We make small household appliances and sell a charging and emptying dock that has no robot of our own to go with it.
We need a round robot vacuum cleaner that also wipes the floor, for flats with hard floors and short carpet.

1. It vacuums and damp-wipes in one pass, with 2 kPa of suction at full power. It also works dry with the wiping part taken off.
2. It passes under furniture with 90 mm clear. The body stays within 360 mm across, not counting soft parts that sweep beyond it.
3. Dry mass is 3 kg at most.
4. It drives at 0.3 m/s and crosses door sills of 8 mm.
5. It holds 0.25 litre (0.1 kg) of dust and 0.2 litre (0.2 kg) of water.
6. It runs 1.4 hours in normal work, at about 25 W, on our stock pack: four 18650 cells, 14.4 V, 2,600 mAh, 71 x 38 x 38 mm.
7. It fits our dock. Two sprung 24 V pins stand 90 mm apart, 70 mm above the floor. A suction spout, 54 mm wide and 26 mm high, is centred 29 mm above the floor and enters the tail by 5 mm. A 38 kHz infrared beacon guides the robot in.
8. It notices furniture, does not fall down stairs and stops when lifted.
9. The user empties dust and water and clears wound-up hair without tools, and changes the pack with a screwdriver. Any cover that opens takes 10 N at its free edge.
10. It lives with grit, hair and damp.
11. We plan 60,000 a year, at a middle price in a crowded market, so cost counts in every piece.
12. We have moulding, pressing, welding, machining and assembly shops and a toolroom. Regular suppliers cover castings, extrusions, rubber, textiles, springs, plating, electronics, motors, cells and packaging.

---

**What the floor asks of it**

Loaded, the robot may weigh 2.5 + 0.3 = 2.8 kg, or 27.5 N. The steady load is drag. A wet cloth pressed down with 4 N at a friction of 0.6 drags with 2.4 N, and I allow 2 N for brushes and rolling. That is 2.2 N per wheel. The hard cases are a sill, a jammed brush, a bump at 0.3 m/s (½ x 2.8 x 0.3² = 0.13 J) and a hand on the open lid.

**Keeping it under the furniture**

A spinning rangefinder would map the room, but it needs about 20 mm above the roof. On a 79 mm body that makes 99 mm, over the limit. I steer by gyroscope, wheel encoders and five infrared eyes behind a window in the bumper. The price is less orderly coverage.

From nose to tail lie the caster, 115 mm ahead of the axle, the pack at 72 mm, the brush roller at 15 mm, the dust bin just behind the axle and the water tank in the tail. The main board lies flat over the pack. The fan stands left of the bin and the pump right of it.

One rear drawer for dust and water would save a latch, but each emptying of dust would then carry the water too. So the bin lifts out under a lid and the tank slides out behind. The dock empties the bin through a tunnel under the tank's water room.

**Wheels that leave room for the roller**

A motor in line with each wheel is the simplest drive. From the tyre's outer face to the encoder's end it would take about 80 mm. Even in a 360 mm body it would then end about where the roller's gearbox does, 83.5 mm from the centreline, with no room for walls and leads between them. Instead the motor lies on a pivot 58.8 mm ahead of the axle, and the gear case is the swinging arm. Its 24 degrees let the wheel drop 58.8 x sin 24° = 24 mm. A spring keeps the tyre down, and a switch at full drop reports lifting.

Four stages of 13 to 36 teeth, module 0.6, give 58.8 to 1. The 3 W motor at 5,600 rpm gives 5.1 mN m, so the wheel gets 5.1 x 58.8 x 0.7 = 0.21 N m. It needs 2.2 N x 32.5 mm = 0.07 N m.

The current limit allows 0.6 N m at the wheel, which puts 0.6 / 0.0108 = 56 N on the last teeth. On a 4 mm face with a form factor of 0.33 that is 70 MPa, too much for acetal. The last cluster gear is therefore die-cast zinc and the output gear glass-filled nylon; the earlier clusters stay acetal. A 688 ball bearing carries the wheel. Half the weight, 14 N, acts 10 mm outside its middle and loads it with about 45 N, a small part of its rating.

**Sweeping, suction and hair**

The roller's 7 W motor, at 7.7 to 1, gives about 0.041 N m with the wheels' loss per mesh, barely the estimated 0.04 needed. The load must be measured before the motor is settled. The core is an ABS extrusion with six T-slots for rubber blades and bristle strips. It tilts out once a clip-on guard is off. The blades reach 0.6 mm below floor level and clear the housing by 0.9 mm. The housing is screwed to the chassis, so the roller does not follow carpet.

One side brush at the front right reaches about 40 mm past the bumper. Its 1 W gearmotor at 160 rpm gives 0.06 N m against 0.035. With a single brush, the robot must keep walls on its right.

Hair winds round the side brush and the caster as well. A screw through the brush, a clip on the caster's stem or a pin pressed into its fork would want a tool each time. So the brush's soft hub snaps into notches in its square shaft and catches each corner by 0.5 mm. A rubber ring on the stem holds the caster in its socket. The caster's roller snaps out of its fork at an estimated 5 N; with its pin it weighs 0.04 N.

The bought 18 W blower gives 2 kPa. The bin's walls lean 5 degrees, so it lifts off its foam gaskets instead of rubbing along them.

**Water at the tail**

A small pump drips water into a felt wick, which spreads it over the cloth. The mop plate clips to two sprung hangers that float 1.5 mm down and 2 mm up. The tank's cover is welded on, and two side buttons release its hooks.

**Bumps, stairs and the lid**

The bumper slides 4 mm and swings 1 degree each way on a peg. Two sprung levers push it out and work a switch each, so a hit on one flank can be told from a hit ahead. Three sensors look down at the nose and front flanks.

The lid's edge is 263 mm from its hinge, and the stop acts at most 10 mm from the pivots. At 10 N each of the two arms sees at least 10 x 263 / 10 / 2 = 132 N. They are polycarbonate, with an estimated 33 MPa still to be tested.

**Tooling for 60,000**

At this volume the shells, chassis, tank and bin are ABS mouldings with main walls of about 2 to 3 mm and mostly 0.7 degrees of draft. Slides form the side openings. Gear cases and hoods need left and right moulds, but one output gear serves both wheels and the roller. One charging strip and one tank button fit either side when turned over. Gaskets and flaps are die-cut from sheet, and the charging strips are stamped brass.

Motors, blower, pump, pack, bearings, switches, sensors, filter and screws are bought.

**Leads, assembly and service**

Wheel leads leave the motors near the pivot axis, so they mostly twist. The top shell's leads gather on the key board, and one 280 mm trunk joins that to the main board. It is plugged in while the shell lies beside the chassis. Silicone hoses, 3 x 5 mm, serve the pump. A rocker switch cuts the motor supply.

Caster, sensors, pump, side-brush drive and fan go into the chassis first, then wheel arms, hoods, roller unit, main board and bin. Six screws close the top shell. Bumper, pack, roller, guard and side brush follow, and the tank comes last. The pack sits behind a door with two screws.

**Check against the brief**

- Suction: 2 kPa is the blower's rating; at the floor, to be tested. Cleaning, above all on carpet: to be tested.
- One pass: the mop trails the roller; wetting to be tested. To spare carpet it must be taken off by hand or given a lift, which the model lacks.
- Dry work: met only with the tank emptied. With the mop off, a full tank and bin bring the centre of mass about over the axle, so the robot may tip back. Emptying the tank shifts it 0.2 x 120 / 2.6 = 9 mm forward; to run full, the nose needs weight.
- Height: met, 79 of 90 mm. Width: met, about 322 of 360 mm over the bumper's rubber rib and the charging strips.
- Mass: met by estimate, 2.5 of 3 kg.
- Speed: met, 5,600 / 58.8 = 95 rpm on a 65 mm tyre gives 0.32 m/s against 0.3.
- Sills: to be tested. The nose skids rise at 23 degrees, and with the mop on the tyres' grip may not suffice at a crawl, so the robot may need a run-up. If that fails, the tyres must grow or grip better.
- Dust: met by volume, about 0.30 litre against 0.25. Water: only just met, about 0.21 litre against 0.2, to the brim with the tank tilted to let the air out. About 0.03 litre of it lies below the spigot and stays in the tank, so only 0.18 is usable; for 0.2 the spigot must sit lower.
- Running time: not shown. A new pack gives 14.4 x 2.6 / 25 = 1.5 hours against 1.4, too little to spare for ageing; the draw has to be measured and the fan slowed to suit. At full suction, about 33 W, it falls to 1.1 hours.
- Dock: pins and spout fit, with strips 67 to 73 mm up and a 58 x 30 mm recess. Emptying through a port of 38 x 6 mm is to be tested. The receivers see the beacon only through a window 30 mm wide in the tail, so homing is to be tested.
- Furniture: to be tested going forwards; missed in reverse, as the bumper covers only the front half; the limit on backing under Stairs is to keep the tail to floor that the nose has just found free, except on the way into the dock. Lifting: met, a switch trips at each wheel's full drop.
- Stairs: to be tested going forwards; missed in reverse, as no sensor looks down at the tail. The controller must therefore let the robot back only along the track it has just driven nose first, and otherwise turn it on the spot. How it then homes tail first into the dock has to be worked out. The model below has nothing for either yet, and the robot can't be released without both.
- Emptying without tools: met. Hair: met at the roller. The side brush, the caster and the caster's roller snap in and pull out by hand too. Their hold has to be tested, so that none drops out in use or when the robot is lifted, and so has the pull that frees them.
- Pack change: met. Lid load: to be tested.
- Grit, hair and damp: gear cases are shut and the side brush has a felt washer; life to be tested.
- Cost: not costed; to be done before release.

design.py (build123d, millimetres) builds the pieces and their assembly, and ends with product, the parts list, where each made piece names the folder of its shop programs. Its other words: bodies: what moves as one, the first standing still; joins: how the copies of a body hold; joints: a tree, each at 0 in the pose drawn; lifted: off the floor for this move; stops: copies that meet at the end of a range; couples: gears, screws, belts and cables; followers: pushed along until they touch; rolls: how it runs on the floor; springs: their two ends; cables: drawn only; order: each copy with the way it comes from, and how far; show: about six seconds of the product at work; along: threaded on before the wire is fixed; bends: pressed aside as the other moves; in_place: wound, tied or threaded where it sits; yearly: how many are made in a year; spec: the ratings, loads, sizes and flows of such a product; turn: leaves its place by turning; aside: pushed off its place meanwhile; drives: what moves each axis; tools: tool points with their payload. Part 1 of 4:

FILE: design.py
"""Round robot vacuum and mop. The nose points to -y, the robot's left to +x; a bearing is measured from the tail toward the left."""

import math
from functools import cache

from build123d import *


WALL, DRAFT = 2, 0.7
SLOPE = math.tan(math.radians(DRAFT))
SHUT = 3  # the lean of edges along which a mould's halves shut on each other
SHUT_SLOPE = math.tan(math.radians(SHUT))
CORNER_R = WALL / 2  # where walls meet, inside; outside it is one wall more
SIDES = (1, -1)
PILOT, CLEAR, BOSS = 2.3, 3.2, 6.4  # for 2.9 tapping screws
SMALL_PILOT, SMALL_CLEAR, SMALL_BOSS = 1.7, 2.4, 4.8  # for 2.2 tapping screws
PCB = 1.6
WELD = 0.4  # the ridge that melts in an ultrasonic weld; welded pieces are drawn standing on it, before they close by so much

# Top shell
SHELL_R, TOP, RIM, BEVEL_R, SKIRT_Z, SHELL_WALL = 156, 79, 76, 150, 20, 2.8
CEILING = TOP - SHELL_WALL
SHELL_END, DISC_R, LEDGE_R, LEDGE_Z, SHOULDER_R = 10, 138, 149, 70, 5
SKIRT_RISE, BAND_Z, SEAM_X, TONGUE_R, TONGUE_Z = 76, 64.4, 76, 151.4, (23, 38)
BAY_EDGE = 1.5, 0.5  # the gap ahead of the tank, at the foot and at the head of the shell's edge, which leans for its mould
VENT_Y, VENT_H, VENT_Z = (48, 82), 2.4, [37 + 7.5 * k for k in range(4)]
EYE_HALF, EYE_TOP = 15, 74
STRIP_Z, STRIP_H, STRIP_T, STRIP_X, TAB_W, TAB_L = 69.8, 6, 0.76, (20, 70), 3, 6
SHELL_SCREWS, SHELL_SEAT, SHELL_RIBS = [(42, -123), (-42, -123), (78.5, 27), (-78.5, 27), (56, 92.5), (-92, 92.5)], 56, range(-45, 90, 20)

# Lid and key panel
LID_HALF, LID_NOSE_Y, LID_TAIL_R, LID_CORNER, LID_GAP = 70.5, -50, 136.5, 30, 1.5
LID_TOP, DISH_Z, CREASE_Y, CREASE_R, RECESS_Z = 78.5, 77, 19, 150, 74.5
PANEL_Y, PANEL_R, PANEL_HOLE, PANEL_SKIN, KEY_X = -48, 33.3, 30, 1.5, 24
SCOOP_Y, SCOOP_TILT, SCOOP_SLOPE = 50, 1.5, 25  # the bevel round the lid starts here and deepens toward the nose
HINGE_Y, HINGE_Z, HINGE_X, HINGE_W, HINGE_PAD, HINGE_R, HINGE_ROOF, LID_OPENS = 143, 74.5, 29, 14, 39, (11.2, 15.7), 76.6, 100
PIVOT_D, PIVOT_L, LID_DIP, LUG_R, CLAMP_Z, CLAMP_T = 3.8, 3.2, 1.5, 2.7, 69.5, 3
MAGNET_Y, MAGNET_Z, MAGNET_GAP = -108, 73, 1  # they pull with about 2 N
KEY_BOARD, KEY_BOARD_Z, KEY_SCREW_X = (76, 30), 66.4, 34.5

# Bumper; its own centre lies ahead of the robot's
BUMPER_Y, BUMPER_R, BUMPER_IN, BUMPER_Z, BUMPER_END, LIP_R, HOOK_R, TRAVEL = -3, 159, 156.5, 22, 6, 141, 143, 4
GLASS_Z, GLASS_END, GLASS_SEAT, RIB_Z, RIB_FROM = (35.5, 64), -33, 157.75, (36, 41), 107
SILL_Z, STRIP_SCREW_R, STRIP_SCREWS, HOOK_END = 38.5, 154.4, (120, 160, 200, 240), -27
SWAY = LIP_R - DISC_R  # its room to either side
GUIDE_Y, GUIDE_D = -151.5, 3.6  # the peg under the nose that it slides and swings on
LEVER_AT, LEVER_PIVOT, LEVER_Z, LEVER_T, LEVER_HALF, LEVER_TAIL, LEVER_SPRING, LEVER_STOP = 132, (16, 129.5), 66.5, 4, 2.5, 24, 14, 7

# Chassis
BELLY, FLOOR, STEP_R, STEP_Z, CHASSIS_TOP, BAY_Y = 10, 13, 142.8, 22.6, 69.8, 98.7
RAIL_X, RAIL_END = (42.5, 55), 126
NOSE_SKID_X, SKID_Z, GUARD_SKID_X, TAIL_SKID_Y, SOUND_AT = 20, 4, 58, 26, (-31, -110)
RIB, RIB_TOP, FLOOR_RIBS = 1.4, 17.5, [((19, -118), (38, -122)), ((42.5, -118.5), (44.7, -99)), ((43, -94), (37, -88)), ((48, -52), (87, -52)), ((50, -68), (87, -68)), ((43, -54), (37, -58)),
                                       ((83, 27), (87, 27)), ((73.5, 27), (65, 27)), ((78.5, 22), (78.5, 14)), ((100, 36), (100, 41))]
EYE_BEARINGS, EYE_R, EYE_Z, EYE_BOARD, EYE_HOLE_Y = (114, 147, 180, 213, 246), 140.5, 48, (24, 12.5), 1.25
DOCK_EYE_R, DOCK_EYE_Z, DOCK_FRONT, RECEIVER_AT, BAFFLE = 130.5, 61.5, 12, (4.9, 4.6), 1.5
CLIFF_BEARINGS, CLIFF_R, CLIFF_SIZE, CLIFF_Z, CLIFF_EAR = (114, 180, 246), 139, (20, 7), 27.5, (13.2, 0)
PACK, PACK_Y, PACK_ROOF, DOOR_SCREW_X, DOOR_EAR_Z = (71, 38, 38), -72, 52.3, 44, 15.5  # 4 x 18650 pack
MAIN_BOARD, MAIN_Y, MAIN_Z, MAIN_SCREWS = (104, 69), -80.5, 56.5, [(x, y) for x in (45, -45) for y in (-96, -52)]
SOCKETS = {  # the edge of the main board that each faces out of, and its place along that edge
    "battery": (180, -28), "rocker": (180, -16.5), "cliff": (180, -4), "roller": (90, -26), "left wheel": (90, 4.5), "fan": (90, 18.8),
    "trunk": (0, 12), "bin": (0, -33), "pump": (270, 19.5), "right wheel": (270, 5.5), "side brush": (270, -8)}
HUB_SOCKETS = {"eyes": (180, -12), "bumper": (180, 12), "trunk": (0, -6), "dock": (0, -22), "dock eye": (0, -29.5)}  # likewise on the key board, which gathers the top shell's leads
PACK_PLUG_X, PACK_PLUG_Z, PACK_SHAFT, DOOR_HALF = -29, 28, 28, PACK[1] / 2 + 0.7
EYE_PART_X, EYE_SOCKET_AT = 6.7, (7.3, -4.2)
ROCKER_AT, ROCKER_Z, PUMP_AT, NOZZLE_AT, SPIGOT_AT, BARB = (68, -95), 15.5, (-104, 77), (-80, 76), (-73, 30.5), 3.4
PUMP_EAR, PUMP_SEAT = 13.6, 22
SWITCH_PEGS, SWITCH_TAGS, SWITCH_TIP, SWITCH_T, PEG_D, LEAF_ROOT = 4.75, (-8, -0.7, 8), (7, 9.5), 6.4, 2.35, 2  # subminiature microswitch, which trips at 10.7 +-0.8
LEAF_PRESS, SWITCH_PEG, BIN_SWITCH_Y, BIN_SWITCH_Z = 0.7, 2.2, 55, 19

# Gears and wheel modules
MODULE, PINION, WHEEL, SHIFT, BACKLASH = 0.6, 13, 36, 0.3, 0.1
CENTRES, STAGE = MODULE * (PINION + WHEEL) / 2, WHEEL / PINION
ARM, TYRE_R, TYRE_W, TYRE_BORE, HUB_R, TREADS = 4 * CENTRES, 32.5, 17, 26.9, 27.5, 20
ARM_X, WHEEL_X, DROP = 90, 122.5, 24
CASE_R, CASE_H, CASE_SCREWS = 14, 20.2, [(x, y) for x in (22, 51) for y in (15.2, -15.2)]
GEAR_Z, WHEEL_W, CLUSTER_L, OUTPUT_W, OUTPUT_L, HEX = [3 + 4.2 * k for k in range(4)], 3.5, 8, 4, 20, 6.5
OUTPUT_Z, PIN_D, PIN_SEAT, PIN_BORE, PIN_BOSS, GEAR_PINS = 15.4, 2, 1.98, 2.1, 5, [(1, 16), (1, 20), (5, 16), (9, 12)]  # foot and length
PIN_FLOAT = 0.2  # each way, in the cover's slots
BEARING = (8, 16, 5)  # 688
MOTOR_D, MOTOR_L, MOTOR_SCREW, SHAFT_FLAT = 24.4, 30.8, 8.5, 0.6  # size 370
COLLAR_R, TRUNNION_R, HORN, HORN_R, HORN_PIN, HORN_PIN_X = 14.5, 4, 32.5, 4, 3.6, 107.5
WELL_X, WELL_Y, WELL_STEP = (88, 114.6, 133), (-75, 35), -40
HOOD_TOP, HOOD_SCREWS, SPRING_X, SPRING_POST_Y = 54, [(80, -78), (139, 18), (139, -18)], 98, 22
LANE_X, FORK_Y, FORK_Z = 90.2, (-20, 6), 68  # the leads' way over a hood
CASTER_Y, CASTER_R, CASTER_W, TRAIL, CASTER_WELL, CASTER_ROOF, SOCKET_TOP = -115, 10, 14, 6, 18, 25.5, 36

# Side brush
BRUSH_AT, BRUSH_R, BRUSH_ARM, BRUSH_POSE = (-98, -88), 73, 44, 181
BRUSH_MOTOR, BRUSH_SCREWS, BRUSH_SEAT = (-72, -98), [(-57, -90), (-66, -114), (-88, -102)], 18

# Roller unit
ROLLER_Y, ROLLER_Z, ROLLER_R, TROUGH_R, MOUTH = -15, 20, 20.6, 21.5, 70
CORE_R, CORE_L, CORE_HEX, CORE_Z, CUP_L = 10, 119, 11, -17.4, 8
SLOT_R, SLOT_W = (7, 8.6), (3.8, 2.2)  # T-slots: floor and lip, head and neck
DOG, DOG_Z, DOG_LEAD, SOCKET_FLOOR, ROLLER_TILT = 11, (-5.2, -15.4), 0.8, -16.2, 9
BLOCK, BLOCK_X, BLOCK_PLAY, PIN_SEAT_Z, PIN_RECESS = 12, (-78, -71), 0.7, -2.6, (5.6, 2.4)
TROUGH_SCREWS, PLATE_SCREWS = [(-76, -31), (-76, 1), (25, -41), (-25, -41)], [(26.5, -3), (-26.5, -3), (8, 40)]
TRAIN_ANGLES, COVER_H, PLATE_SHAFT_Z = (65, 155, 90), 13.5, 6.5
GUARD_Z, GUARD_X, GUARD_HALF, BAR_X, CLIP_X, CLIP_W, CATCH_Z = 5, (-83, 69), 31, 22, (-72, 53), 7, 17

# Bin, fan and ducts
BIN_X, BIN_Y, BIN_TOP, BIN_WALL, BIN_TAPER, BIN_RAMP, FUNNEL_Z = (-61.5, 44.5), (9, 92.5), 68, 2.2, 5, 5, 46  # at its rim; it is a wedge, and lifts off its gaskets
INLET_X, INLET_Z, OUTLET_HALF, OUTLET_Z, DUMP_HALF, DUMP_Z = (-44, 20), (24, 38), 14.5, (17, 30), 19, (16, 22)
FILTER_X, RIM_BITE = (25, 34), 0.3
BIN_CLIP_X, BIN_CLIP_Z, TAB_T, TAB_FLARE = -1, 57.5, 1.5, 4  # the cover's tabs stand where seal and filter together push it up
BIN_GATE, GATE_POCKET = (sum(BIN_X) / 2, sum(BIN_Y) / 2), (10, 1)  # width and depth of the chassis's pockets, in which the gates' stubs of bin and battery door lie free
GASKET, SQUEEZED = 3, 2.2  # all gaskets and the bin's seal are soft closed-cell EPDM sponge (ASTM D1056 2A0), which presses with 10 kPa at a quarter's squeeze
PORT_WAY, PORT_GASKET, PORT_GAP = (25, 14.2, 32), 4, 2.8  # half width, sill and head of the way through the bay wall
FAN_AT, FAN_Z, FAN_R, FAN_H, FAN_TURN, FAN_EAR_R, FAN_EARS = (80, 67), 36, 28.5, 20, 25, 34, (10, 225)
FAN_MOUTH, FAN_MOUTH_X, DUCT_HALF, EXHAUST_Y, EXHAUST_Z, EXHAUST_X = (-28, -9), 33, 18.5, (-45, -9), (-2, 26), (41, 50)

# Water tank and mop
TANK_Y, TANK_TOP, TANK_Z, TANK_WALL, WING_X, WING_Z, KEEL_X = 99.2, 61.6, 23, 2.5, 102, 33, 42
PORT_HALF, PORT_Z, PORT_Y, FLAP_PEG_X, PORT_PEG_Z, DUMP_PEG_Z = 29.5, (13.5, 44.5), 131, 14, 33, 27
BUTTON_Y, BUTTON_Z, BUTTON_R, POCKET_X, PRESS = (101.6, 116), 41, 154, 92, 3
LATCH_X, LATCH_H, BUTTON_SPRING, FILL_AT = (102.5, 105), 9, 14, (58, 118)
FIELD_X, FIELD_Z, FIELD_DEEP, DASH_X, DASH_Z = (31.5, 99), (27.5, 57.5), 0.3, (12.5, 20.5), 47.3
CHANNEL_HALF, CHANNEL_R, CHANNEL_Z = 37, 151.5, 57.7
MOP_R, MOP_Y, CLOTH_Y, MOP_Z, MOP_T, MOP_RIM, RING_AT, DOT_AT = 155.5, 68, 48, 3, 2.6, 7.5, (96, 102), (60, 131)
HEM_HALF, HEM_T, BLADE_HALF, BLADE_Y, BLADE_T = 129, 1, 122, 56, 2  # the plate's blade lies in the pocket under the hem
TAPE, TAPE_AT = (40, 20, 1), [(-80, 100), (0, 138), (80, 100)]
GUTTER_HALF, GUTTER_Y, GUTTER_Z, WICK_T, WICK_TOOTH, WICK_X = 101, (73, 80), 4.5, 2, 6, range(-96, 97, 24)
HANGER_AT, HANGER_W, HANGER_Z, HANGER_CUP, HANGER_POST, POST_D, MOP_FLOAT, FINGER = (32.5, 115.5), 8, (11.5, 16.5), (5.5, 13), 9, 4.4, (-1.5, 2), (1.4, 6.4)


# Outlines


def polar(r, angle, about=(0, 0)):
    return about[0] + r * math.cos(math.radians(angle)), about[1] + r * math.sin(math.radians(angle))


def path(*steps):
    """A closed outline: a point ends a line, a pair of points (on the way, end) an arc."""
    edges, here = [], steps[0]
    for step in (*steps[1:], steps[0]):
        if isinstance(step[0], tuple):
            edges.append(Edge.make_three_point_arc(here, *step))
            here = step[1]
        elif math.dist(here, step) > 1e-6:
            edges.append(Edge.make_line(here, step))
            here = step
    return Face(Wire(edges))


def rect(x0, x1, y0, y1, r=0):
    (x0, x1), (y0, y1) = sorted((x0, x1)), sorted((y0, y1))
    face = path((x0, y0), (x1, y0), (x1, y1), (x0, y1))
    return face.fillet_2d(r, face.vertices()) if r else face


def centred(width, depth, r=0, at=(0, 0)):
    return rect(at[0] - width / 2, at[0] + width / 2, at[1] - depth / 2, at[1] + depth / 2, r)


def disc(r, at=(0, 0)):
    return Face(Wire.make_circle(r, Plane((*at, 0))))


def hexagon(flats):
    return path(*[polar(flats / math.sqrt(3), 30 + 60 * k) for k in range(6)])


def belted(*circles):
    """The outline of a belt round circles (x, y, r), given anticlockwise."""
    normals = [math.degrees(math.atan2(b[1] - a[1], b[0] - a[0]) - math.acos((a[2] - b[2]) / math.dist(a[:2], b[:2]))) for a, b in zip(circles, circles[1:] + circles[:1])]
    steps = []
    for (x, y, r), enter, leave in zip(circles, normals[-1:] + normals, normals):
        steps += [polar(r, enter, (x, y)), (polar(r, enter + (leave - enter) % 360 / 2, (x, y)), polar(r, leave, (x, y)))]
    return path(*steps)


def stadium(r, half):
    return belted((half, 0, r), (-half, 0, r))


def eased(face, r, *corners):
    """An outline with a radius at the corners given, or at all."""
    return face.fillet_2d(r, [face.vertices().sort_by_distance(at)[0] for at in corners] or face.vertices())


def gusset(x, y, dx, dy):
    """What a fillet adds to a square corner at (x, y), reaching dx and dy from it."""
    bulge = 1 - math.sqrt(0.5)
    return path((x - dx / 5, y - dy / 5), (x + dx, y - dy / 5), (x + dx, y), ((x + dx * bulge, y + dy * bulge), (x, y + dy)), (x - dx / 5, y + dy))


def segment(r, y, corner):
    """What lies behind y of a disc, with round corners."""
    x = math.sqrt(r * r - y * y)
    face = path((-x, y), (x, y), ((0, r), (-x, y)))
    return face.fillet_2d(corner, face.vertices())


def toothed(teeth, shift):
    """An involute spur gear of 20 degrees, a tooth on +x."""
    pitch, pressure = MODULE * teeth / 2, math.radians(20)
    base, tip, root = pitch * math.cos(pressure), pitch + MODULE * (1 + shift), pitch - MODULE * (1.25 - shift)
    involute = lambda a: math.tan(a) - a
    thick = MODULE * (math.pi / 2 + 2 * shift * math.tan(pressure)) - BACKLASH / 2
    half = lambda r: math.degrees(thick / 2 / pitch + involute(pressure) - involute(math.acos(min(base / r, 1))))
    foot = max(base, root)
    mid, steps = (foot + tip) / 2, []
    for k in range(teeth):
        on = lambda r, side: polar(r, 360 * k / teeth + side * half(r))
        steps += [on(root, -1), on(foot, -1), (on(mid, -1), on(tip, -1)), on(tip, 1), (on(mid, 1), on(foot, 1)), on(root, 1)]
    return path(*steps)


# Features


def drafted(outline, start, end, angle=DRAFT, along="Z"):
    """The outline at start, narrowing by angle toward end. Along X it is drawn in (y, z), along Y in (x, z)."""
    if along == "Y":
        start, end = -start, -end
    solid = Solid.extrude(Pos(0, 0, start) * outline.faces()[0], (0, 0, end - start))
    if angle:
        sides = [face for face in solid.faces() if abs(face.normal_at().Z) < 0.5]
        solid = solid.draft(sides, Plane((0, 0, start), z_dir=(0, 0, end - start)), angle)
    return {"X": Plane.YZ, "Y": Plane.XZ, "Z": Plane.XY}[along].location * solid


def prism(outline, start, end, along="Z"):
    return drafted(outline, start, end, 0, along)


def rod(d, start, end, at=(0, 0), along="Z"):
    return prism(disc(d / 2, at), start, end, along)


def post(d, root, tip, at=(0, 0)):
    """A drafted boss or core pin, d across at its tip."""
    return Pos(*at) * turned((0, root), (d / 2 + SLOPE * abs(tip - root), root), (d / 2, tip), (0, tip))


def rounded(solid, r, mouth=(0, 0, -1)):
    """A block or pocket with a radius on every edge but those of its mouth, the face that lies farthest that way."""
    solid = solid.solid()
    rim = solid.faces().sort_by(Axis((0, 0, 0), mouth))[-1].edges()
    return solid.fillet(r, [edge for edge in solid.edges() if edge not in rim])


def footed(solid, r=CORNER_R, floor=FLOOR, up=1):
    """A wall or boss with a radius at its foot, on a patch of the floor that it stands on; with up = -1 it hangs from a ceiling."""
    box = solid.bounding_box()
    whole = solid + prism(rect(box.min.X - r - 0.1, box.max.X + r + 0.1, box.min.Y - r - 0.1, box.max.Y + r + 0.1), floor - up, floor)
    return whole.solid().fillet(r, [edge for face in whole.faces() for wire in face.inner_wires() for edge in wire.edges()])


def blended(first, *others):
    """Blocks that run into each other, with a radius where they meet."""
    whole = first.fuse(*others).solid()
    return whole.fillet(CORNER_R, new_edges(first, *others, combined=whole))


def pilot(d, mouth, end, at=(0, 0)):
    """A cored hole for a tapping screw, d across at its mouth."""
    return post(d - 2 * SLOPE * abs(end - mouth), mouth, end, at)


def turned(*profile, bearings=None):
    """A profile of (r, z) turned about z, all round or between two bearings."""
    return spun(path(*profile), *bearings or ())


def spun(face, first=0, last=360):
    return Rot(0, 0, 90 - last) * Solid.revolve(Plane.XZ * face, last - first, Axis.Z)


def ring(r0, r1, z0, z1, bearings=None):
    return turned((r0, z0), (r1, z0), (r1, z1), (r0, z1), bearings=bearings)


def cut(*solids):
    add(solids, mode=Mode.SUBTRACT)


def keep(solid):
    add(solid, mode=Mode.INTERSECT)


def facing(bearing, about=(0, 0)):
    """A frame whose y points outward on that bearing."""
    return Pos(*about) * Rot(0, 0, -bearing)


def frame(origin, x, y):
    return Plane(origin, x_dir=x, z_dir=Vector(x).cross(Vector(y))).location


def lean(z, base=FLOOR):
    """How far a drafted wall has leant at z."""
    return SLOPE * (z - base)


def tuck(z):
    """How far the bin's walls stand in from its rim at z."""
    return (BIN_TOP - z) * math.tan(math.radians(BIN_TAPER))


def meshed(phase, teeth, mate_teeth, toward):
    """The angle of a gear that meshes with one at phase, and lies in the direction toward from it."""
    return toward + 180 + 180 / mate_teeth - (phase - toward) * teeth / mate_teeth


# Places that several pieces share

ARM_FRAME = {s: frame((s * ARM_X, -ARM, TYRE_R), (0, 1, 0), (0, 0, s)) for s in SIDES}
ROLLER_FRAME = frame((MOUTH, ROLLER_Y, ROLLER_Z), (0, 1, 0), (0, 0, 1))
FAN_FRAME = Pos(*FAN_AT, FAN_Z) * Rot(0, 0, FAN_TURN)
LEVER_FRAME = {s: facing(s * LEVER_AT, (0, BUMPER_Y)) for s in SIDES}
FAN_SCREWS = [polar(FAN_EAR_R, FAN_TURN + a, FAN_AT) for a in FAN_EARS]
CLUSTER_AT = polar(CENTRES, TRAIN_ANGLES[0])
IDLER_AT = polar(MODULE * (WHEEL - 2 * SHIFT), TRAIN_ANGLES[1], CLUSTER_AT)
ROLLER_MOTOR_AT = polar(CENTRES, TRAIN_ANGLES[2], IDLER_AT)
BUTTON_AT = (BUTTON_Y[0] + 4.7, (BUTTON_Z + TANK_TOP) / 2)
BIN_SWITCH = frame((BIN_X[0] + tuck(BIN_SWITCH_Z + SWITCH_T / 2) - SWITCH_TIP[1], BIN_SWITCH_Y, BIN_SWITCH_Z + SWITCH_T / 2), (0, -1, 0), (1, 0, 0))
BIN_FRONT = frame((0, BIN_Y[0] + tuck(0), 0), (1, 0, 0), (0, -tuck(0), BIN_TOP))  # the bin's walls: y runs up from the floor, z outward
BIN_REAR = frame((0, BIN_Y[1] - tuck(0), 0), (-1, 0, 0), (0, tuck(0), BIN_TOP))
BIN_LEFT = frame((BIN_X[1] - tuck(0), FAN_AT[1], 0), (0, 1, 0), (tuck(0), 0, BIN_TOP))
BIN_RIGHT = frame((BIN_X[0] + tuck(0), 0, 0), (0, -1, 0), (-tuck(0), 0, BIN_TOP))
DROPPED = polar(HORN, 90 - DROP, (-ARM, TYRE_R))  # the horn's pin in (y, z) when the wheel hangs; it presses the switch in the last 2.5 degrees
DROP_SWITCH = {s: frame((s * (HORN_PIN_X - 2.1 + SWITCH_TIP[0]), DROPPED[0] + HORN_PIN / 2 + SWITCH_TIP[1], DROPPED[1]), (-s, 0, 0), (0, -1, 0)) for s in SIDES}
BUMP_SWITCH = {s: LEVER_FRAME[s] * frame((s * (LEVER_PIVOT[0] - LEVER_HALF - SWITCH_TIP[1]), LEVER_PIVOT[1] - LEVER_TAIL - SWITCH_TIP[0], LEVER_Z), (0, 1, 0), (s, 0, 0)) for s in SIDES}
EYES = [(facing(a) * Pos(0, EYE_R, 0), EYE_Z) for a in EYE_BEARINGS] + [(Pos(0, DOCK_EYE_R, 0), DOCK_EYE_Z)]


def plan(place, x=0, y=0):
    """Where a point of a frame lies in plan."""
    point = (place * Pos(x, y)).position
    return point.X, point.Y


CLIFFS = [facing(a) * Pos(0, CLIFF_R, CLIFF_Z) * Rot(0, 0, 180 * (a > 180)) for a in CLIFF_BEARINGS]
CLIFF_SCREWS = [plan(place, *CLIFF_EAR) for place in CLIFFS]


def socket_mouth(socket, board=MAIN_BOARD):
    """About the board's middle."""
    bearing, along = socket
    x, y = polar(1, 90 - bearing)
    return (round(x) * board[0] / 2, along) if bearing % 180 else (along, round(y) * board[1] / 2)


def clear_of(wall, gap):
    """All that lies more than gap outside one of the bin's walls."""
    return wall * prism(centred(400, 400), gap, 200)


def mounting_holes(switch):
    """A switch's two holes in plan, the one under its leaf's tip first. One takes a screw, the other a peg."""
    return [plan(switch, s * SWITCH_PEGS) for s in SIDES]


PUMP_SCREW = (PUMP_AT[0] + PUMP_EAR, PUMP_AT[1])
PIVOT_END = HINGE_W / 2 + PIVOT_L
CLAMPS = [Pos(s * HINGE_X + k * (PIVOT_END + 0.3 + LUG_R), HINGE_Y) * Rot(0, 0, 90 + 90 * k) for s in SIDES for k in SIDES]  # x points to the arm
HANGERS = [Pos(s * HANGER_AT[0], HANGER_AT[1]) for s in SIDES]
MOP_SCREWS = [plan(place, 0, k * HANGER_POST) for place in HANGERS for k in SIDES]


# Chassis


def well_outline(s, grow=0):
    (x0, x1, x2), (y0, y1) = WELL_X, WELL_Y
    corners = [(s * x, y) for x, y in ((x0 - grow, y0 - grow), (x1 + grow, y0 - grow), (x1 + grow, WELL_STEP - grow), (x2 + grow, WELL_STEP - grow), (x2 + grow, y1 + grow), (x0 - grow, y1 + grow))]
    return eased(eased(path(*corners), CORNER_R + grow, *corners[:2], *corners[3:]), CORNER_R + WALL - 0.75 * grow, corners[2])


def saddles(s):
    """The bearings of a wheel arm, half in the chassis and half in the hood."""
    pivot = (-ARM, TYRE_R)
    return [rod(2 * COLLAR_R + 0.3, s * (WELL_X[0] - 2.8), s * (WELL_X[0] + 1), pivot, "X"), rod(2 * TRUNNION_R + 0.3, s * (WELL_X[1] - 1), s * (WELL_X[1] + 3), pivot, "X")]


def ahead_of_bay(inset=0):
    return drafted(rect(-200, 200, -200, BAY_Y - inset), BELLY, 80, -DRAFT if inset else DRAFT)


def under_chassis():
    """The air under the rim: a ramp for sills, and a ledge for the bumper strip."""
    profile = path((136, BELLY - 1), (136, BELLY), (STEP_R - 0.3, 17), (STEP_R, STEP_Z), (250, STEP_Z), (250, BELLY - 1))
    return spun(eased(profile, 0.8, (STEP_R, STEP_Z)))  # the strip's edge passes under this radius


def pan_room():
    """The room within the rim and ahead of the bay wall."""
    foot, top, ledge = LEDGE_R - 3.6, 78, STEP_Z + 2.5
    bends = (134.8, FLOOR), (140.3, 18.6), (140.5, ledge), (foot, ledge)
    room = (spun(eased(path((0, FLOOR), *bends, (foot + lean(CHASSIS_TOP, STEP_Z) + 0.1, top), (0, top)), 1.5, *bends)) & ahead_of_bay(2.9)).solid()
    wall = room.faces().filter_by(GeomType.PLANE).sort_by(Axis.Y)[-1]
    return room.fillet(1.3, wall.edges().sort_by(Axis.Z)[:-1])


def pack_bay(grow):
    """With a shaft ahead of its right end: the pack's plug and its slack lie there."""
    half, deep, shaft, front = PACK[0] / 2 + 0.5 + grow, PACK[1] / 2 + 0.5 + grow, PACK_PLUG_X + 7 + grow, PACK_Y - PACK_SHAFT - grow
    step, *corners = (shaft, PACK_Y - deep), (half, PACK_Y - deep), (half, PACK_Y + deep), (-half, PACK_Y + deep), (-half, front), (shaft, front)
    return eased(eased(path(step, *corners), 1.5 + grow, *corners), 3.5 - grow, step)


def lead_way():
    """The shaft's top corner is cut away on a slope for the pack's leads."""
    front, sill, top = PACK_Y - PACK_SHAFT, 39, PACK_ROOF + WALL + 1
    return prism(path((front - 5, sill), (front, sill), (front + 4.6, top), (front - 5, top)), PACK_PLUG_X - 10, PACK_PLUG_X + 10, "X")


def skid(x, *profile):
    """A ramp under the belly, in (y, z), that lifts the robot onto a sill."""
    return prism(path(*profile), x - 2, x + 2, "X") & drafted(rect(x - 1.2, x + 1.2, -200, ROLLER_Y - GUARD_HALF - 0.4), BELLY + 1, 0)


def chassis_pockets():
    """Wells, bays and cored towers that open downward."""
    low, notch_r = BELLY - 1, CLIFF_R + 2.3
    cliff_notch = prism(path((notch_r - SHUT_SLOPE * (STEP_Z - low), low), (notch_r, STEP_Z), (LEDGE_R, STEP_Z), (LEDGE_R, low)), -15, 15, "X") & drafted(centred(CLIFF_SIZE[0] + 0.6, 400), low, STEP_Z)
    return [
        *[drafted(well_outline(s), TYRE_R, low, -DRAFT) for s in SIDES],
        rounded(drafted(pack_bay(0), PACK_ROOF, low, -DRAFT), CORNER_R) - lead_way(),
        drafted(centred(2 * DOOR_SCREW_X + 11, 11, 4, (0, PACK_Y)), DOOR_EAR_Z, low, -DRAFT),
        *[pilot(PILOT, DOOR_EAR_Z, DOOR_EAR_Z + 8.5, (s * DOOR_SCREW_X, PACK_Y)) for s in SIDES],
        rounded(post(2 * CASTER_WELL, low, CASTER_ROOF, (0, CASTER_Y)), CORNER_R),
        *[facing(a) * cliff_notch for a in CLIFF_BEARINGS],
        rounded(drafted(centred(25, 19, 2, ROCKER_AT), ROCKER_Z, low, -DRAFT), CORNER_R),
        *[post(6.8, low, SHELL_SEAT - WALL, at) for at in SHELL_SCREWS],
        *[post(3.6, low, MAIN_Z - 11, at) for at in MAIN_SCREWS],
        *[post(3.6, low, FAN_Z - 9, at) for at in FAN_SCREWS],
        *[post(3.4, low, TYRE_R - 10.5, (s * x, y)) for s in SIDES for x, y in HOOD_SCREWS],
        *[rounded(drafted(rect(s * (RAIL_X[0] + WALL), s * (RAIL_X[1] - WALL), BAY_Y + 0.5, RAIL_END - WALL), low, TANK_Z - WALL), CORNER_R) for s in SIDES],
    ]


def tank_face(z):
    return TANK_Y + lean(TANK_TOP + 1, z)


def bay_ports(reach):
    """Openings in the bay wall for the dump flap and the water spigot, and the recess for the tank's gasket."""
    half, sill, head = PORT_WAY
    low, high = BELLY - 1, head + PORT_GASKET + 0.4
    recess = path((tank_face(low) - PORT_GAP, low), (reach, low), (reach, high), (tank_face(high) - PORT_GAP, high))
    return [drafted(rect(-half, half, sill, head, 2), BIN_Y[1] - tuck(FLOOR), reach, -DRAFT, "Y"), rod(5, BAY_Y - 3.5, reach, SPIGOT_AT, "Y"),
            prism(recess, -half - PORT_GASKET - 0.4, half + PORT_GASKET + 0.4, "X")]


def suction_shape(grow, low, high, angle=DRAFT):
    """Round under the fan, and leaning toward the bin as its wall does."""
    (x, y), r = FAN_AT, DUCT_HALF + grow
    return drafted(path((0, y - r), (x, y - r), ((x + r, y), (x, y + r)), (0, y + r)), low, high, angle) & clear_of(BIN_LEFT, SQUEEZED - grow)


@cache
def make_chassis():
    with BuildPart() as chassis:
        # Pan with its rim and the wall of the tank bay
        add(turned((0, BELLY), (LEDGE_R, BELLY), (LEDGE_R, STEP_Z), (LEDGE_R - lean(CHASSIS_TOP, STEP_Z), CHASSIS_TOP), (0, CHASSIS_TOP)))
        keep(ahead_of_bay())
        cut(pan_room())
        # Wheel wells with the lugs for their hoods, and the rails for the tank
        root = FLOOR - 1
        for s in SIDES:
            (fx, fy), *outboard = HOOD_SCREWS
            add([footed(drafted(well_outline(s, WALL), TYRE_R, BELLY + 0.5, -DRAFT)), post(BOSS, root, TYRE_R, (s * fx, fy)),
                 drafted(rect(s * fx, s * (WELL_X[0] - 1), fy + 1.9, fy + 3), TYRE_R - 2, root, -DRAFT),
                 *[drafted(rect(s * (WELL_X[2] + 1), s * (x + 3), y - 3, y + 3, 1), TYRE_R, root, -DRAFT) for x, y in outboard],
                 rounded(drafted(rect(s * RAIL_X[0], s * RAIL_X[1], BAY_Y - 2, RAIL_END), BELLY, TANK_Z - 0.1), CORNER_R)])
        # Battery bay, caster well, switch recess, pump socket and drip nozzle
        dome = lambda block: footed(rounded(block, CORNER_R + WALL))
        add([dome(drafted(pack_bay(WALL), PACK_ROOF + WALL, root, -DRAFT)), footed(drafted(centred(2 * DOOR_SCREW_X + 15, 15, 6, (0, PACK_Y)), DOOR_EAR_Z + WALL, root, -DRAFT)),
             *[post(BOSS, DOOR_EAR_Z, DOOR_EAR_Z + 10, (s * DOOR_SCREW_X, PACK_Y)) for s in SIDES],
             dome(post(2 * (CASTER_WELL + WALL), root, CASTER_ROOF + WALL, (0, CASTER_Y))), post(8, CASTER_ROOF, SOCKET_TOP, (0, CASTER_Y)),
             dome(drafted(centred(29, 23, 4, ROCKER_AT), ROCKER_Z + WALL, root, -DRAFT)), footed(post(23.8, root, PUMP_SEAT, PUMP_AT)), post(SMALL_BOSS, root, PUMP_SEAT, PUMP_SCREW),
             post(BARB, root, 20, NOZZLE_AT), post(BARB, root, BELLY - 1.4, NOZZLE_AT)])
        web = path((3, CASTER_ROOF), (CASTER_WELL + 1.5, CASTER_ROOF), (CASTER_WELL + 1.5, CASTER_ROOF + WALL + 1.5), (5, SOCKET_TOP - 0.6), (3, SOCKET_TOP - 0.6))
        add([facing(30 + 60 * k, (0, CASTER_Y)) * (prism(web, -2, 2, "X") & drafted(rect(-0.9, 0.9, 0, CASTER_WELL + 1.4), CASTER_ROOF, SOCKET_TOP)) for k in range(6)])  # they carry the caster's socket
        # Towers for the top shell, the main board and the fan; seat of the side brush drive; cliff sensor pockets
        add([*[footed(post(10.6, root, SHELL_SEAT + 1.5, at)) & ahead_of_bay(1) for at in SHELL_SCREWS], *[post(7, root, MAIN_Z, at) for at in MAIN_SCREWS], *[post(7, root, FAN_Z + 2, at) for at in FAN_SCREWS],
             *[post(SMALL_BOSS, root, BRUSH_SEAT, at) for at in BRUSH_SCREWS], footed(post(17, root, BRUSH_SEAT, BRUSH_AT)),
             *[facing(a) * drafted(centred(CLIFF_SIZE[0] + 3, CLIFF_SIZE[1] + 3, 1, (0, CLIFF_R)), CLIFF_Z, root, -DRAFT) for a in CLIFF_BEARINGS], *[post(SMALL_BOSS, root, CLIFF_Z, at) for at in CLIFF_SCREWS]])
        # Walls of the bin well with the ribs that seat the bin, and the collar for its dump gasket
        (x0, x1), (y0, y1), top, (switch_screw, switch_peg) = BIN_X, BIN_Y, FUNNEL_Z - 0.5, mounting_holes(BIN_SWITCH)
        corner = lambda s, x, x_end, y_end: path((x + s * 2.3, y0), (x_end, y0), (x_end, y0 + 1.9), (x, y0 + 1.9), (x, y_end), (x + s * 2.3, y_end))
        behind_trough = prism(rect(-100, 100, y0, BAY_Y - 1), 0, TOP)
        add([footed(drafted(outline, FLOOR - 0.5, top)) & behind_trough for outline in (corner(-1, x0, INLET_X[0] - 5, BIN_SWITCH_Y - 12), corner(1, x1, INLET_X[1] + 5, FAN_AT[1] - DUCT_HALF - 1), rect(x0 - 2.3, x0, BIN_SWITCH_Y + 12, BAY_Y - 1.5))])
        seats = [(BIN_RIGHT, rect(x0 - 1.5, x0 + 9, y - 1, y + 1)) for y in (y0 + 16, y1 - 12)] + [(BIN_LEFT, rect(x1 - 9, x1 + 1.5, y0 + 15, y0 + 17))]
        seats += [(wall, rect(x - 1, x + 1, *y)) for x in (x0 + 9.5, x1 - 12) for wall, y in ((BIN_FRONT, (y0 + 0.5, y0 + 9)), (BIN_REAR, (y1 - 9, BAY_Y - 1)))]
        add([drafted(outline, root, top - 5) & clear_of(wall, 0.3) for wall, outline in seats])
        half, _, head = PORT_WAY
        add([drafted(rect(-half - 3.8, half + 3.8, y1 - 9, BAY_Y - 1), root, head + 3.6) & clear_of(BIN_REAR, SQUEEZED),
             drafted(rect(-half - PORT_GASKET - 2.5, half + PORT_GASKET + 2.5, BAY_Y - 4, BAY_Y - 1), root, head + PORT_GASKET + 2)])
        # Tongue for the suction duct, catches for the guard, seat of the bin switch
        add([suction_shape(-WALL - 0.15, root, FLOOR + 2.5, 0) - suction_shape(-WALL - 1.5, root, FLOOR + 3, 0) - prism(rect(0, x1 - tuck(FLOOR) + 7, FAN_AT[1] - 16, FAN_AT[1] + 16), 0, TOP),
             *[drafted(rect(x - CLIP_W / 2 - 1, x + CLIP_W / 2 + 1, ROLLER_Y + s * GUARD_HALF, ROLLER_Y + s * (GUARD_HALF + WALL)), root, CATCH_Z) for x in CLIP_X for s in SIDES],
             post(SMALL_BOSS, root, BIN_SWITCH_Z, switch_screw), post(3.8, root, BIN_SWITCH_Z, switch_peg), rod(SWITCH_PEG, root, BIN_SWITCH_Z + 4, switch_peg)])
        add([drafted(belted((s * a[0], a[1], RIB / 2), (s * b[0], b[1], RIB / 2)), root, RIB_TOP) for s in SIDES for a, b in FLOOR_RIBS])
        cut(under_chassis(), *chassis_pockets())
        add([drafted(belted((0, 1.5 - LEDGE_R, 4), (0, GUIDE_Y, 2.6)), STEP_Z, STEP_Z + 2.4), post(GUIDE_D, STEP_Z + 1, BUMPER_Z - WALL, (0, GUIDE_Y))])  # the bumper's peg on its lug
        # Skids beside the caster and ahead of the guard, and a hollow one between guard and mop
        sunk, guard_y = BELLY + 0.5, ROLLER_Y - GUARD_HALF
        add([ramp for s in SIDES for ramp in (skid(s * NOSE_SKID_X, (CASTER_Y - 19, sunk), (CASTER_Y - 4, SKID_Z), (CASTER_Y + 7, SKID_Z), (CASTER_Y + 19, sunk)),
                                              skid(s * GUARD_SKID_X, (guard_y - 20, sunk), (guard_y, GUARD_Z), (guard_y, sunk)))])
        guard_end = ROLLER_Y + GUARD_HALF + 0.4
        keel = lambda inset, top, width: drafted(centred(width, 200), FLOOR + 1, 0) & prism(path(
            (guard_end + inset, top), (guard_end + inset + 0.6, GUARD_Z + inset + 1), (TAIL_SKID_Y - 4, SKID_Z + inset), (TAIL_SKID_Y + 6, SKID_Z + inset), (CLOTH_Y - 2, top)), -7, 7, "X")
        add(keel(0, sunk, 12))
        cut(keel(2.6, FLOOR + 0.1, 7))
        # Roller mouth and the other openings in the floor
        through = lambda outline: prism(outline, BELLY - 1, FLOOR + 0.01)
        cut(*[through(rect(a, b, ROLLER_Y - half, ROLLER_Y + half)) for a, b, half in ((-MOUTH, MOUTH, TROUGH_R), (MOUTH - 0.5, MOUTH + 4.5, 27.8), (MOUTH, MOUTH + COVER_H + 0.5, 14))],
            through(path(*[(x, ROLLER_Y + k * half) for k in SIDES for x, half in ((BLOCK_X[0] - 0.9, BLOCK / 2 + 2.5), (1 - MOUTH, BLOCK / 2 + 5))[::k]])),  # it leads the bearing block in
            *[through(rect(x - CLIP_W / 2 - 0.3, x + CLIP_W / 2 + 0.3, ROLLER_Y + s * (GUARD_HALF - 2.4), ROLLER_Y + s * GUARD_HALF)) for x in CLIP_X for s in SIDES],
            *[through(disc(CLEAR / 2, at)) for at in TROUGH_SCREWS], post(13.5, BRUSH_SEAT + 1, BELLY - 1, BRUSH_AT),
            prism(centred(19.2, 12.9, 0, ROCKER_AT), ROCKER_Z - 1, ROCKER_Z + 3), post(1.3, 21, BELLY - 2, NOZZLE_AT), post(20.8, PUMP_SEAT + 1, FLOOR, PUMP_AT),
            *[through(disc(1, at)) for at in (SOUND_AT, *[polar(4.5, 60 * k, SOUND_AT) for k in range(6)])],
            *[facing(a) * drafted(centred(*CLIFF_SIZE, 0, (0, CLIFF_R)), CLIFF_Z, BELLY - 1) for a in CLIFF_BEARINGS], lead_way())
        cut(post(GATE_POCKET[0], FLOOR + 0.1, FLOOR - GATE_POCKET[1], BIN_GATE), drafted(centred(GATE_POCKET[0], 2 * GATE_POCKET[1] + 0.6, 0, (0, PACK_Y + DOOR_HALF)), BELLY - 1, FLOOR - 1))
        # Screw holes, bearings, and notches in the rim for eyes, levers, exhaust and latches
        cut(*[hole for at in SHELL_SCREWS for hole in (rod(CLEAR, SHELL_SEAT - 3, SHELL_SEAT + 1, at), rod(BOSS + 0.3, SHELL_SEAT, SHELL_SEAT + 2, at))],
            *[pilot(PILOT, MAIN_Z, MAIN_Z - 9.5, at) for at in MAIN_SCREWS], *[pilot(PILOT, FAN_Z + 2, FAN_Z - 7.5, at) for at in FAN_SCREWS],
            *[pilot(SMALL_PILOT, BRUSH_SEAT, FLOOR, at) for at in BRUSH_SCREWS], *[pilot(SMALL_PILOT, CLIFF_Z, CLIFF_Z - 7, at) for at in CLIFF_SCREWS],
            *[pilot(PILOT, TYRE_R, TYRE_R - 9, (s * x, y)) for s in SIDES for x, y in HOOD_SCREWS],
            pilot(SMALL_PILOT, BIN_SWITCH_Z, BIN_SWITCH_Z - 7.2, switch_screw), pilot(SMALL_PILOT, PUMP_SEAT, PUMP_SEAT - 7, PUMP_SCREW),
            Pos(0, CASTER_Y) * turned((0, CASTER_ROOF - 1), (2.6, CASTER_ROOF - 1), (2.6, CASTER_ROOF), (2.1, CASTER_ROOF + 1), (2.1, SOCKET_TOP - 0.6), (2.4, SOCKET_TOP), (2.4, SOCKET_TOP + 1), (0, SOCKET_TOP + 1)), *saddles(1), *saddles(-1), *bay_ports(BAY_Y + 1))
        notch = lambda x0, x1, y0, y1, z: drafted(rect(x0, x1, y0, y1), z, CHASSIS_TOP + 1, -DRAFT)
        cut(*[facing(a) * notch(-12.6, 12.6, 143, 152, EYE_Z - 2) for a in EYE_BEARINGS],
            *[LEVER_FRAME[s] * notch(-10, 10, 140, 152, LEVER_Z - 3.5) for s in SIDES],
            Pos(0, 0, -FAN_Z) * FAN_FRAME * notch(EXHAUST_X[0], EXHAUST_X[1] + 3, EXHAUST_Y[0] - 2, EXHAUST_Y[1] + 2, FAN_Z + EXHAUST_Z[0] - 2),
            *[notch(s * (LATCH_X[0] - PRESS - 0.5), s * (LATCH_X[1] + 0.3), BAY_Y - 4, BAY_Y + 1, BUTTON_AT[1] - LATCH_H / 2 - 0.5) for s in SIDES])
    return chassis.part


@cache
def make_battery_door():
    with BuildPart() as door:
        add([prism(outline, 0, FLOOR - BELLY) for outline in (centred(PACK[0] + 1.4, 2 * DOOR_HALF, 1.7), rect(-PACK[0] / 2 - 0.7, PACK_PLUG_X + 7.2, -PACK_SHAFT - 0.2, 0, 1.7))])
        for s in SIDES:
            high = DOOR_EAR_Z - BELLY
            add([drafted(rect(s * (PACK[0] / 2 + 0.3), s * (PACK[0] / 2 + 2.6), -5, 5), 0, high - 1), prism(rect(s * (PACK[0] / 2 + 0.4), s * (DOOR_SCREW_X + 5), -4.9, 4.9, 1) & centred(2 * DOOR_SCREW_X + 10.4, 10.4, 3.8), high - WALL, high)])
            cut(rod(CLEAR, 0, high, (s * DOOR_SCREW_X, 0)))
    return door.part


# Top shell, lid and key panel


def lid_outline(grow=0):
    half, tail, corner = LID_HALF + grow, LID_TAIL_R + grow, LID_CORNER + grow
    turn = math.degrees(math.acos((half - corner) / (tail - corner)))
    x, y = polar(tail - corner, turn)
    return path((-half, LID_NOSE_Y), ((0, LID_NOSE_Y - half), (half, LID_NOSE_Y)), (half, y), (polar(corner, turn / 2, (x, y)), polar(tail, turn)),
                ((0, tail), polar(tail, 180 - turn)), (polar(corner, 180 - turn / 2, (-x, y)), (-half, y)))


def shell_room():
    """The room under the top shell, and its cut-out for the tank."""
    inside, low = SHELL_R - SHELL_WALL, SKIRT_Z - 1
    rear = turned((0, low), (inside + lean(RIM, low), low), (inside, RIM - 1.6), (BEVEL_R - 0.6, CEILING), (0, CEILING))
    return [rounded(rear & drafted(rect(-200, 200, SHELL_END + 1.5, 200), low, TOP), SHELL_WALL / 2),
            post(2 * (LEDGE_R + 0.3), low, LEDGE_Z), rounded(post(2 * (DISC_R - WALL), low, CEILING), CORNER_R),
            prism(path((SKIRT_RISE, low), (SKIRT_RISE, SKIRT_Z), *bay_edge(), (170, BAND_Z), (170, low)), -170, 170, "X")]


def bay_edge():
    """Foot and head, in (y, z)."""
    return [(TANK_Y - gap, z) for gap, z in zip(BAY_EDGE, (WING_Z, BAND_Z))]


def window_notch(reach):
    return drafted(rect(-EYE_HALF - 0.2, EYE_HALF + 0.2, 152, reach), SKIRT_Z - 1, EYE_TOP) & prism(centred(60, 2 * reach), BAND_Z, TOP)


def ahead_of_tongues():
    """The tongues' front edges lean, behind the bumper.."""
    low, front = TONGUE_Z[0], -SHUT_SLOPE * (LEDGE_Z - TONGUE_Z[0])
    return prism(path((-200, low), (0, low), (front, LEDGE_Z), (-200, LEDGE_Z)), -200, 200, "X")


def behind_funnel():
    """The bin well's upper walls end on a slope.."""
    y, top, low = BAY_Y - 3 + lean(RECESS_Z - WALL, FUNNEL_Z), RECESS_Z - WALL, FUNNEL_Z - 1
    return prism(path((y - SHUT_SLOPE * (top - low), low), (120, low), (120, top), (y, top)), -100, 100, "X")


def vent_slots(reach):
    return [prism(rect(*VENT_Y, z - VENT_H / 2, z + VENT_H / 2, 1), 127, reach, "X") for z in VENT_Z]


def tab_x(s):
    return [s * (STRIP_X[0] + STRIP_T / 2), s * (STRIP_X[1] - STRIP_T / 2)]


def tab_slots(reach):
    return [prism(centred(STRIP_T + 0.3, TAB_W + 0.3, 0, (x, STRIP_Z)), math.sqrt(SHELL_R**2 - x * x) - 3.5, reach, "Y") for s in SIDES for x in tab_x(s)]


def bin_opening(grow=0):
    gap = 0.5 + grow
    x0, x1, front = BIN_X[0] - gap, BIN_X[1] + gap, BIN_Y[0] - TAB_T - TAB_FLARE - gap
    return eased(rect(x0, x1, front, BAY_Y - 3 + grow), CORNER_R + grow, (x0, front), (x1, front))


def funnel_room():
    return drafted(bin_opening(), FUNNEL_Z, RECESS_Z + 0.1, -DRAFT)


def scoop(sunk=0):
    """The bevel round the lid; at the nose it bares the lid's whole edge for a finger."""
    r = LID_HALF + 1
    return Pos(0, SCOOP_Y, TOP + 0.1 - sunk) * Rot(SCOOP_TILT, 0, 0) * drafted(belted((0, LID_NOSE_Y - SCOOP_Y, r), (0, 0, r)), 0, 5.5, SCOOP_SLOPE - 90)

@cache
def make_top_shell():
    under_recess = RECESS_Z - WALL
    with BuildPart() as shell:
        # Rear half with its skirt, the top disc, and the ledge and rib that carry the bumper
        add(turned((0, SKIRT_Z), (SHELL_R + lean(RIM, SKIRT_Z), SKIRT_Z), (SHELL_R, RIM), (BEVEL_R, TOP), (0, TOP)))
        keep(drafted(rect(-200, 200, SHELL_END - lean(TOP, SKIRT_Z), 200), SKIRT_Z, TOP + 1))
        add([turned((0, LEDGE_Z), (DISC_R + 0.15, LEDGE_Z), (DISC_R, TOP - 0.6), (DISC_R - 0.6, TOP), (0, TOP)), ring(DISC_R - 1, LEDGE_R, LEDGE_Z, LEDGE_Z + WALL, (85.8, 274.2))])
        rib = drafted(stadium(HOOK_R + 1.85, SWAY), LEDGE_Z + 1, 75) - drafted(stadium(HOOK_R + 0.3, SWAY), LEDGE_Z + 1, 76, -DRAFT)
        add(Pos(0, BUMPER_Y + 0.3) * (rib & drafted(rect(-200, 200, -200, -2.5), LEDGE_Z, TOP)))
        # Tongues that close the gaps at the bumper's ends, each with a pad at its foot
        tongue = lambda r, top, y0, y1: turned((LEDGE_R - 1, TONGUE_Z[0]), (r + lean(top, TONGUE_Z[0]), TONGUE_Z[0]), (r, top), (LEDGE_R - 1, top)) & drafted(rect(-200, 200, y0, y1), TONGUE_Z[0], top)
        add([tongue(TONGUE_R, LEDGE_Z + WALL, -3, SHELL_END + 1.3) - ahead_of_tongues(), tongue(TONGUE_R + 1.3, TONGUE_Z[1], 2.5, 6)])
        add([drafted(gusset(s * (DISC_R - 0.2), SHELL_END, s * SHOULDER_R, -SHOULDER_R), TOP - 0.1, LEDGE_Z + 1, -DRAFT) for s in SIDES])
        cut(*shell_room(), window_notch(160))
        # Recess for the lid, with a bevel that deepens toward the nose
        add(footed(drafted(lid_outline(LID_GAP + WALL), CEILING + 0.5, under_recess), floor=CEILING, up=-1) & prism(lid_outline(LID_GAP + 2 * WALL), 0, TOP))
        add(scoop(2.4) & prism(rect(-100, 100, -200, SCOOP_Y - 20), under_recess, CEILING + 0.5))
        recess = drafted(lid_outline(LID_GAP), TOP, RECESS_Z)
        cut(rounded(recess, CORNER_R, (0, 0, 1)), recess & prism(rect(-100, 100, -200, LID_NOSE_Y - 40), 0, TOP), scoop())  # at the nose the bevel leaves no wall to round
        # Upper walls of the bin well, magnet cup and ribs
        add([footed(drafted(bin_opening(WALL), FUNNEL_Z, under_recess + 0.5, -DRAFT), floor=under_recess, up=-1) - behind_funnel(),
             post(13.5, under_recess + 0.5, MAGNET_Z - MAGNET_GAP - 3.5, (0, MAGNET_Y)),
             *[drafted(rect(s * (LID_HALF + 2.5), s * math.sqrt((152 if y > SHELL_END else DISC_R - 1) ** 2 - y * y), y - RIB / 2, y + RIB / 2), CEILING + 0.5, under_recess + 0.2) for s in SIDES for y in SHELL_RIBS]])
        cut(funnel_room(), rod(2 * PANEL_HOLE, under_recess - 1, TOP, (0, PANEL_Y)), prism(centred(3.2, 4, 0, (0, PANEL_Y + PANEL_HOLE)), under_recess - 1, TOP),
            rod(9.6, MAGNET_Z - MAGNET_GAP, TOP, (0, MAGNET_Y)), rod(6.1, MAGNET_Z - MAGNET_GAP - 2, TOP, (0, MAGNET_Y)), *hinge_windows())
        # Bosses for the chassis screws, the boards, the hinge clamps and the bumper levers
        roof = lambda at: under_recess if lid_outline(LID_GAP).is_inside(at) else CEILING
        eye_roof = lambda z: LEDGE_Z if z == EYE_Z else under_recess
        pivots = [plan(LEVER_FRAME[s], s * LEVER_PIVOT[0], LEVER_PIVOT[1]) for s in SIDES]
        switch_screws, switch_pegs = zip(*[mounting_holes(BUMP_SWITCH[s]) for s in SIDES])
        switch_seat = LEVER_Z + SWITCH_T / 2
        add([*[post(BOSS, roof(at) + 0.5, SHELL_SEAT, at) for at in SHELL_SCREWS],
             *[post(BOSS - 0.6, eye_roof(z) + 0.3, z + PCB, plan(place)) for place, z in EYES],
             *[place * drafted(rect(-0.8, 0.8, -8.5, -6), CEILING + 0.5, z) for place, z in EYES[:-1]],
             *[post(SMALL_BOSS, under_recess + 0.5, KEY_BOARD_Z + PCB, (s * KEY_SCREW_X, PANEL_Y)) for s in SIDES],
             *[place * drafted(lug_outline(), CEILING + 0.5, CLAMP_Z) for place in CLAMPS],
             *[LEVER_FRAME[s] * post(2.6, CEILING + 0.5, LEVER_Z - 1, (s * LEVER_STOP, LEVER_PIVOT[1] + LEVER_HALF + 1.45)) for s in SIDES],  # a lever rests here when the bumper draws away from it
             *[solid for at in pivots for solid in (post(7, CEILING + 0.5, LEVER_Z + LEVER_T / 2 + 0.1, at), rod(5, LEVER_Z - LEVER_T / 2 - 0.1, LEVER_Z + 3, at))],
             *[post(SMALL_BOSS, CEILING + 0.3, switch_seat, at) for at in switch_screws],
             *[solid for at in switch_pegs for solid in (post(3.8, under_recess + 0.5, switch_seat, at), rod(SWITCH_PEG, switch_seat - 4, switch_seat + 1, at))]])
        # A baffle between the two dock receivers; its foot clocks their board
        front, low = DOCK_EYE_R + DOCK_FRONT, BAND_Z + 0.2
        baffle = path((DOCK_EYE_R + 2, under_recess + 0.5), (DOCK_EYE_R + 2.2, low), (front - 2, low), (front - 1.9, DOCK_EYE_Z), (front + 1, DOCK_EYE_Z), (front + 1.1, low), (152.8, low), (153, EYE_TOP),
                      (SHELL_R - 2, EYE_TOP), (SHELL_R - 2, CEILING + 0.3), (LID_TAIL_R + LID_GAP + 1, CEILING + 0.3), (LID_TAIL_R + LID_GAP + 1, under_recess + 0.5))
        add(prism(baffle, -2, 2, "X") & drafted(centred(BAFFLE, 400), CEILING + 0.5, DOCK_EYE_Z))
        seat = LEVER_PIVOT[1] - LEVER_HALF - LEVER_SPRING + lean(CEILING, LEVER_Z)
        add([LEVER_FRAME[s] * drafted(path((-4.2, seat - 1.8), (4.2, seat - 1.8), (4.2, seat + 4), (2.7, seat + 4), (2.7, seat), (-2.7, seat), (-2.7, seat + 4), (-4.2, seat + 4)), CEILING + 0.1, LEVER_Z - 3.5) for s in SIDES])
        cut(*[pilot(PILOT, SHELL_SEAT, roof(at), at) for at in SHELL_SCREWS], *[pilot(PILOT, z + PCB, eye_roof(z), plan(place)) for place, z in EYES],
            *[pilot(SMALL_PILOT, KEY_BOARD_Z + PCB, under_recess + 1, (s * KEY_SCREW_X, PANEL_Y)) for s in SIDES], *[place * pilot(SMALL_PILOT, CLAMP_Z, CEILING + 0.8) for place in CLAMPS],
            *[pilot(SMALL_PILOT, LEVER_Z - LEVER_T / 2 - 0.1, CEILING, at) for at in pivots], *[pilot(SMALL_PILOT, switch_seat, switch_seat + 7.2, at) for at in switch_screws])
        # Exhaust vents, slots for the charging strips, and the seams beside them
        seam = drafted(path((0, SHELL_R - 0.25), (1, SHELL_R + 1), (-1, SHELL_R + 1)), BAND_Z - 1, TOP, -DRAFT)
        cut(*vent_slots(160), *tab_slots(160), *[facing(s * math.degrees(math.asin(SEAM_X / SHELL_R))) * seam for s in SIDES])
    return shell.part


def hinge_windows():
    """For each arm: its window, the wider way by which its pivots go in, and their seat in the roof."""
    rooms = (HINGE_W / 2 + 0.4, HINGE_PAD + 1, HINGE_ROOF), (PIVOT_END + 0.3, 18, HINGE_ROOF - LID_DIP), (PIVOT_END + 0.3, 2.3, HINGE_ROOF)
    return [drafted(rect(s * HINGE_X - half, s * HINGE_X + half, HINGE_Y - ahead, HINGE_Y + 2.8), RECESS_Z - WALL - 1, top) for s in SIDES for half, ahead, top in rooms]


def lug_outline():
    """About its screw; the flat side keeps the clamp from turning."""
    return path((LUG_R, -3), (LUG_R, 3), (0, LUG_R), ((-LUG_R, 0), (0, -LUG_R)))


def under_nose():
    """The lid's edge is undercut at the nose for a fingertip."""
    under = DISH_Z - WALL
    return Pos(0, LID_NOSE_Y) * turned((LID_HALF - 2.4, under - 0.2), (LID_HALF + 0.2, under - 0.2), (LID_HALF + 0.2, under + 1), bearings=(150, 210))


def lid_section(low, high):
    """The lid between two depths under its face: flat at the tail, sunk ahead of the crease."""
    line = [(0, DISH_Z), (CREASE_R - 5, DISH_Z), (CREASE_R, LID_TOP), (330, LID_TOP)]
    return Pos(0, CREASE_Y - CREASE_R) * turned(*[(r, z - low) for r, z in line], *[(r, z - high) for r, z in line[::-1]])


@cache
def make_lid():
    with BuildPart() as lid:
        add(lid_section(WALL, 0))
        keep(prism(lid_outline(), RECESS_Z, TOP))
        cut(Pos(0, PANEL_Y) * turned((0, RECESS_Z), (PANEL_R + 0.5, RECESS_Z), (PANEL_R + 0.5, DISH_Z - 0.7), (PANEL_R + 2.2, DISH_Z + 0.1), (0, DISH_Z + 0.1)))
        cut(under_nose())
        # Pads that it rests on, ribs, and the magnet's cup
        add([*[prism(rect(s * (LID_HALF - 4), s * (LID_HALF - 2.8), *y), z, DISH_Z - 0.3) for s in SIDES for y, z in (((LID_NOSE_Y, LID_NOSE_Y + 20), RECESS_Z), ((0, 100), RECESS_Z + 0.6))],
             prism(rect(2.8 - LID_HALF, LID_HALF - 2.8, 100, 101.2), RECESS_Z + 0.6, DISH_Z - 0.3), rod(8.6, MAGNET_Z, DISH_Z - 1, (0, MAGNET_Y))])
        cut(rod(6.1, MAGNET_Z, MAGNET_Z + 2, (0, MAGNET_Y)))
        # A fence that locates each hinge arm for welding
        fence = lambda s, gap: prism(rect(s * (HINGE_X - HINGE_W / 2 - gap), s * (HINGE_X + HINGE_W / 2 + gap), HINGE_Y - HINGE_PAD - gap, HINGE_Y - 14), LID_TOP - WALL - 1.2, LID_TOP - 1)
        add([fence(s, 1.2) - fence(s, 0.08) for s in SIDES])
    return lid.part


def weld_ridge(x, z, way=1):
    """The section of a ridge that stands on z, with flanks of 75 degrees between them."""
    return [(x - WELD, z), (x - WELD / 4, z + way * WELD), (x + WELD / 4, z + way * WELD), (x + WELD, z)]
